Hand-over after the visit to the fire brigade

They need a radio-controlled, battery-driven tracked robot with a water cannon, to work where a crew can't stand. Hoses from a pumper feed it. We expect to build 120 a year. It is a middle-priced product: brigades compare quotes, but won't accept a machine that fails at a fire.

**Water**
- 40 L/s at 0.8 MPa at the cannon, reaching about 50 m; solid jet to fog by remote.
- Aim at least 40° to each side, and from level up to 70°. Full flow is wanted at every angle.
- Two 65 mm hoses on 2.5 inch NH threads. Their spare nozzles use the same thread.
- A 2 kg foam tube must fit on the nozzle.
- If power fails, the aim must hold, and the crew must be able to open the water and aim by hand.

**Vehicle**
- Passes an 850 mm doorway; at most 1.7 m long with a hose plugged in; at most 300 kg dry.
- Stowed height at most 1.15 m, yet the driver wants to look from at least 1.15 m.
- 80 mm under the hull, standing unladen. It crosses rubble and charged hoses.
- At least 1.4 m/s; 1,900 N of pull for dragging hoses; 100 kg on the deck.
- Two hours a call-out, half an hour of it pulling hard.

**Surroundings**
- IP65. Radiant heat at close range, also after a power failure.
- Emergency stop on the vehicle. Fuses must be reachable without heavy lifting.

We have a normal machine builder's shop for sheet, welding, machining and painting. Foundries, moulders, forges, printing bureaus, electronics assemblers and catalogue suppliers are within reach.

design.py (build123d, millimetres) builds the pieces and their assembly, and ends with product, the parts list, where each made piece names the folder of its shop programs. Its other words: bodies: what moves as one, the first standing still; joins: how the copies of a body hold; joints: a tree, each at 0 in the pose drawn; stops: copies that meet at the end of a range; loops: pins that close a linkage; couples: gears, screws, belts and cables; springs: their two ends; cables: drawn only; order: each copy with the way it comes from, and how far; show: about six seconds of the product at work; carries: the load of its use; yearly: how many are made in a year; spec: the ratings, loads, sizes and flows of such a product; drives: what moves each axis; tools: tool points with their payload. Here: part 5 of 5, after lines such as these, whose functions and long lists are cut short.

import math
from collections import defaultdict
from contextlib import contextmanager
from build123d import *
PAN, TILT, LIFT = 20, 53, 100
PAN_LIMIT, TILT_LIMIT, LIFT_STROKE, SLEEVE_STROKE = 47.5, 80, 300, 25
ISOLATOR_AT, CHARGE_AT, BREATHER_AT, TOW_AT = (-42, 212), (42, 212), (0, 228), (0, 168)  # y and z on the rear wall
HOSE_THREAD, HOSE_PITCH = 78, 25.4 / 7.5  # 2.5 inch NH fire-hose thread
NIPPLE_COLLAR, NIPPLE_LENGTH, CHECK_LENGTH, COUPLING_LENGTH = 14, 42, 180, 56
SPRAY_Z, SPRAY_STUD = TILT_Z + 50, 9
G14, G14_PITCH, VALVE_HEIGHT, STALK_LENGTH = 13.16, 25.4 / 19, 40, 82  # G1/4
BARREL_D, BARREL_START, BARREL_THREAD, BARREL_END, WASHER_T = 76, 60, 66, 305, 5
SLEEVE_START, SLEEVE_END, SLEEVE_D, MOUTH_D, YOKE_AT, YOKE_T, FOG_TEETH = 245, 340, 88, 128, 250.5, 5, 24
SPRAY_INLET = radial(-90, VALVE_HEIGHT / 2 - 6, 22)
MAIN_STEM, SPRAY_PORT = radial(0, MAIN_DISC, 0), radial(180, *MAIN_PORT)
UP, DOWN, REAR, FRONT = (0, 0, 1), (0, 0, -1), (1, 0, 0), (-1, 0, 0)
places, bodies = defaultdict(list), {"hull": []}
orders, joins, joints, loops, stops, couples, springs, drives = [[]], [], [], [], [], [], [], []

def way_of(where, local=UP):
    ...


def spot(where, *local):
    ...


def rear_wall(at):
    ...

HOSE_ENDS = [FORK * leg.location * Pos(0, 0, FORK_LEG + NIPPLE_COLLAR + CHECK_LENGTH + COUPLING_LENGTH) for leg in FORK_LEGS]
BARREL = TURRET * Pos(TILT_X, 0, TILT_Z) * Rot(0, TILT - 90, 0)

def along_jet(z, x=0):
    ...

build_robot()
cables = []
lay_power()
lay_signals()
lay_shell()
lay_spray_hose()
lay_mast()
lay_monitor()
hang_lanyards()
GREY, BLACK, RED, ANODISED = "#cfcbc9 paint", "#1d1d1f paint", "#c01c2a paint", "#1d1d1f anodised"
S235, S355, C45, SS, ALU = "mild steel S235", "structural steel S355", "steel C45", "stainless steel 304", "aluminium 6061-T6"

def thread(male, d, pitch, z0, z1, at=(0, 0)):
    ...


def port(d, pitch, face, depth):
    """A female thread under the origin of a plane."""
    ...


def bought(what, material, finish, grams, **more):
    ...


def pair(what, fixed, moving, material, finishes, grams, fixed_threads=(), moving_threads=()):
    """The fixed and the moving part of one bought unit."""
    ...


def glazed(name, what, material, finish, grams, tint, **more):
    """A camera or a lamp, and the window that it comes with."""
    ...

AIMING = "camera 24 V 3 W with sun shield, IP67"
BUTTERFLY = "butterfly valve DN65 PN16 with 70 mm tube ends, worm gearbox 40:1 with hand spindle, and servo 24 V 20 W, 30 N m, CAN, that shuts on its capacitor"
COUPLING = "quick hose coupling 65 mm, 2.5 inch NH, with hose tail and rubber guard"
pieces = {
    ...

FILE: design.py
    "Converter": bought("DC-DC converter 48 V to 24 V 15 A, fused", "aluminium", "aluminium", 340),
    "Radio": bought("control and video radio 24 V 10 W", "aluminium", "blue anodised aluminium", 190),
    "Contactor": bought("contactor 48 V 150 A with precharge, coil 24 V", "PA6", "black plastic", 260),
    "Fuse": bought("fuse box 80 V with fuses of 60 A, 60 A, 25 A and 15 A, and a minus stud", "PA6", "#c8202a plastic", 190),
    **glazed("Searchlight", "LED searchlight 24 V 20 W, IP67", "aluminium", "polished aluminium", 620, "#4a4f55"),
    **glazed("Aiming camera", AIMING, "aluminium", BLACK, 480, "#15181d"),
    "Camera bezel": bought(AIMING, SS, "stainless steel", 90),
    **glazed("Head camera", "camera 24 V 3 W, M36 x 1.5 body, IP67", SS, "stainless steel", 260, "#15181d", threads=[thread(True, 36, 1.5, 0, -14)]),
    **glazed("Nose camera", "driving camera 24 V 2 W, M24 x 1.5 body, IP67", SS, "stainless steel", 110, "#15181d", threads=[thread(True, 24, 1.5, 0, -14)]),
    **glazed("Headlamp", "LED lamp 24 V 5 W, M24 x 1.5 body, IP67", SS, "stainless steel", 100, "#4a4f55", threads=[thread(True, 24, 1.5, 0, -14)]),
    "Video antenna": bought("whip antenna 1.4 GHz with M12 base", SS, BLACK, 130, threads=[thread(True, 12, 1.75, 0, -16)]),
    "Control antenna": bought("whip antenna 433 MHz with M12 base", SS, BLACK, 140, threads=[thread(True, 12, 1.75, 0, -16)]),
    "Check valve": bought("swivel inlet with flap check valve and ball-drip drain, DN65 PN16, 2.5 inch NH", "aluminium", BLACK, 1500,
                          threads=[thread(False, HOSE_THREAD, HOSE_PITCH, 0, 28), thread(True, HOSE_THREAD, HOSE_PITCH, CHECK_LENGTH, CHECK_LENGTH + 20)]),
    "Hose coupling": bought(COUPLING, "aluminium", "polished aluminium", 520, threads=[thread(False, HOSE_THREAD, HOSE_PITCH, 0, 20)]),
    "Hose tail": bought(COUPLING, "aluminium", "aluminium", 950),
    "Coupling guard": bought(COUPLING, "rubber EPDM", "black rubber", 120),
    **pair(BUTTERFLY, "Main valve", "Main valve disc", SS, ("stainless steel", "stainless steel"), (3200, 290), [port(G14, G14_PITCH, SPRAY_PORT, 12)]),
    "Main valve spindle": bought(BUTTERFLY, SS, "blackened steel", 145),
    "Hose elbow": bought("crimped hose elbow DN8, G1/4, 16 bar", SS, "stainless steel", 75, threads=[thread(True, G14, G14_PITCH, 0, -10)]),
    "Hose end": bought("crimped hose end DN8, G1/4, with swivel, 16 bar", SS, "stainless steel", 45, threads=[thread(True, G14, G14_PITCH, 0, -10)]),
    "Bulkhead": bought("bulkhead elbow M22 x 1 with couplings for two hoses DN8, 16 bar", SS, "stainless steel", 130, threads=[thread(True, 22, 1, 0, -12)]),
    "Pipe clamp": bought("pull-proof pipe coupling clamp 70 x 60, PN16, with EPDM sleeve", SS, "stainless steel", 480),
    "Pressure sensor": bought("pressure transmitter 0 to 16 bar, G1/4, 24 V, 4 to 20 mA", SS, "stainless steel", 80, threads=[thread(True, G14, G14_PITCH, 0, -10)]),
    "Spray valve": bought("angle solenoid valve G1/4, normally open, 24 V 5 W, 16 bar", "brass", "nickel", 230,
                          threads=[thread(True, 8, 1.25, 0, -SPRAY_STUD), port(G14, G14_PITCH, SPRAY_INLET, 12), thread(False, G14, G14_PITCH, VALVE_HEIGHT, VALVE_HEIGHT - 12)]),
}

product = {
    "name": "Tracked firefighting robot",
    "yearly": 120,
    "pieces": pieces,
    "bodies": bodies,
    "joins": joins,
    "joints": joints,
    "loops": loops,
    "stops": stops,
    "couples": couples,
    "springs": springs,
    "drives": drives,
    "cables": cables,
    "order": orders[0],
    "tools": [{"on": "Sleeve-1", "at": spot(along_jet(SLEEVE_END)), "payload_kg": 2}],  # a foam tube on the nozzle
    "carries": [{"on": ["Deck-1"], "newtons": 1000}],
    "show": [
        {"move": {"left track": 360, "right track": 360, "lift": LIFT_STROKE - LIFT}, "seconds": 1.5},
        {"move": {"pan": -PAN_LIMIT - PAN, "tilt": 10 - TILT, "main valve": 60}, "seconds": 1.5},
        {"move": {"sleeve": -SLEEVE_STROKE}, "light": True, "seconds": 0.7},
        {"move": {"pan": PAN_LIMIT - PAN, "tilt": TILT_LIMIT - TILT, "main valve": 0, "left track": 540, "right track": 180}, "seconds": 1.5},
        {"move": {"pan": 0, "tilt": 0, "sleeve": 0, "lift": 0}, "seconds": 1},
    ],
    "spec": {
        "grams": 250000,
        "volts": 48, "watts": 3800, "ip": 65,
        "flows": [{"of": "water", "bar": 8, "in": spot(end, 0, 0, z), "out": spot(along_jet(SLEEVE_END - 18)), "open": {"main valve": 0}, "shut": {"main valve": 90}}
                  for end, z in zip(HOSE_ENDS, (170, -8))],
        # Recoil at 40 L/s and 0.8 MPa. At every tilt the controller throttles the main valve to hold the sensor on the return bend, where the stream has recovered,
        # at 0.73 MPa or less. Below 25 degrees it holds 0.41 MPa, which is 30 L/s and 900 N, and it lets the nozzle down only once the pressure has fallen.
        # The valve shuts if the sensor's loop breaks, or if the inclinometer finds that the hull has reared by 4 degrees since the valve opened.
        "loads": [{"on": "Barrel-1", "newtons": 1600, "way": way_of(BARREL, DOWN), "at": spot(along_jet(BARREL_END))},
                  {"on": "Tow eye-1", "newtons": 1900, "way": list(REAR), "at": spot(rear_wall(TOW_AT), 0, 0, 41)}],
    },
}
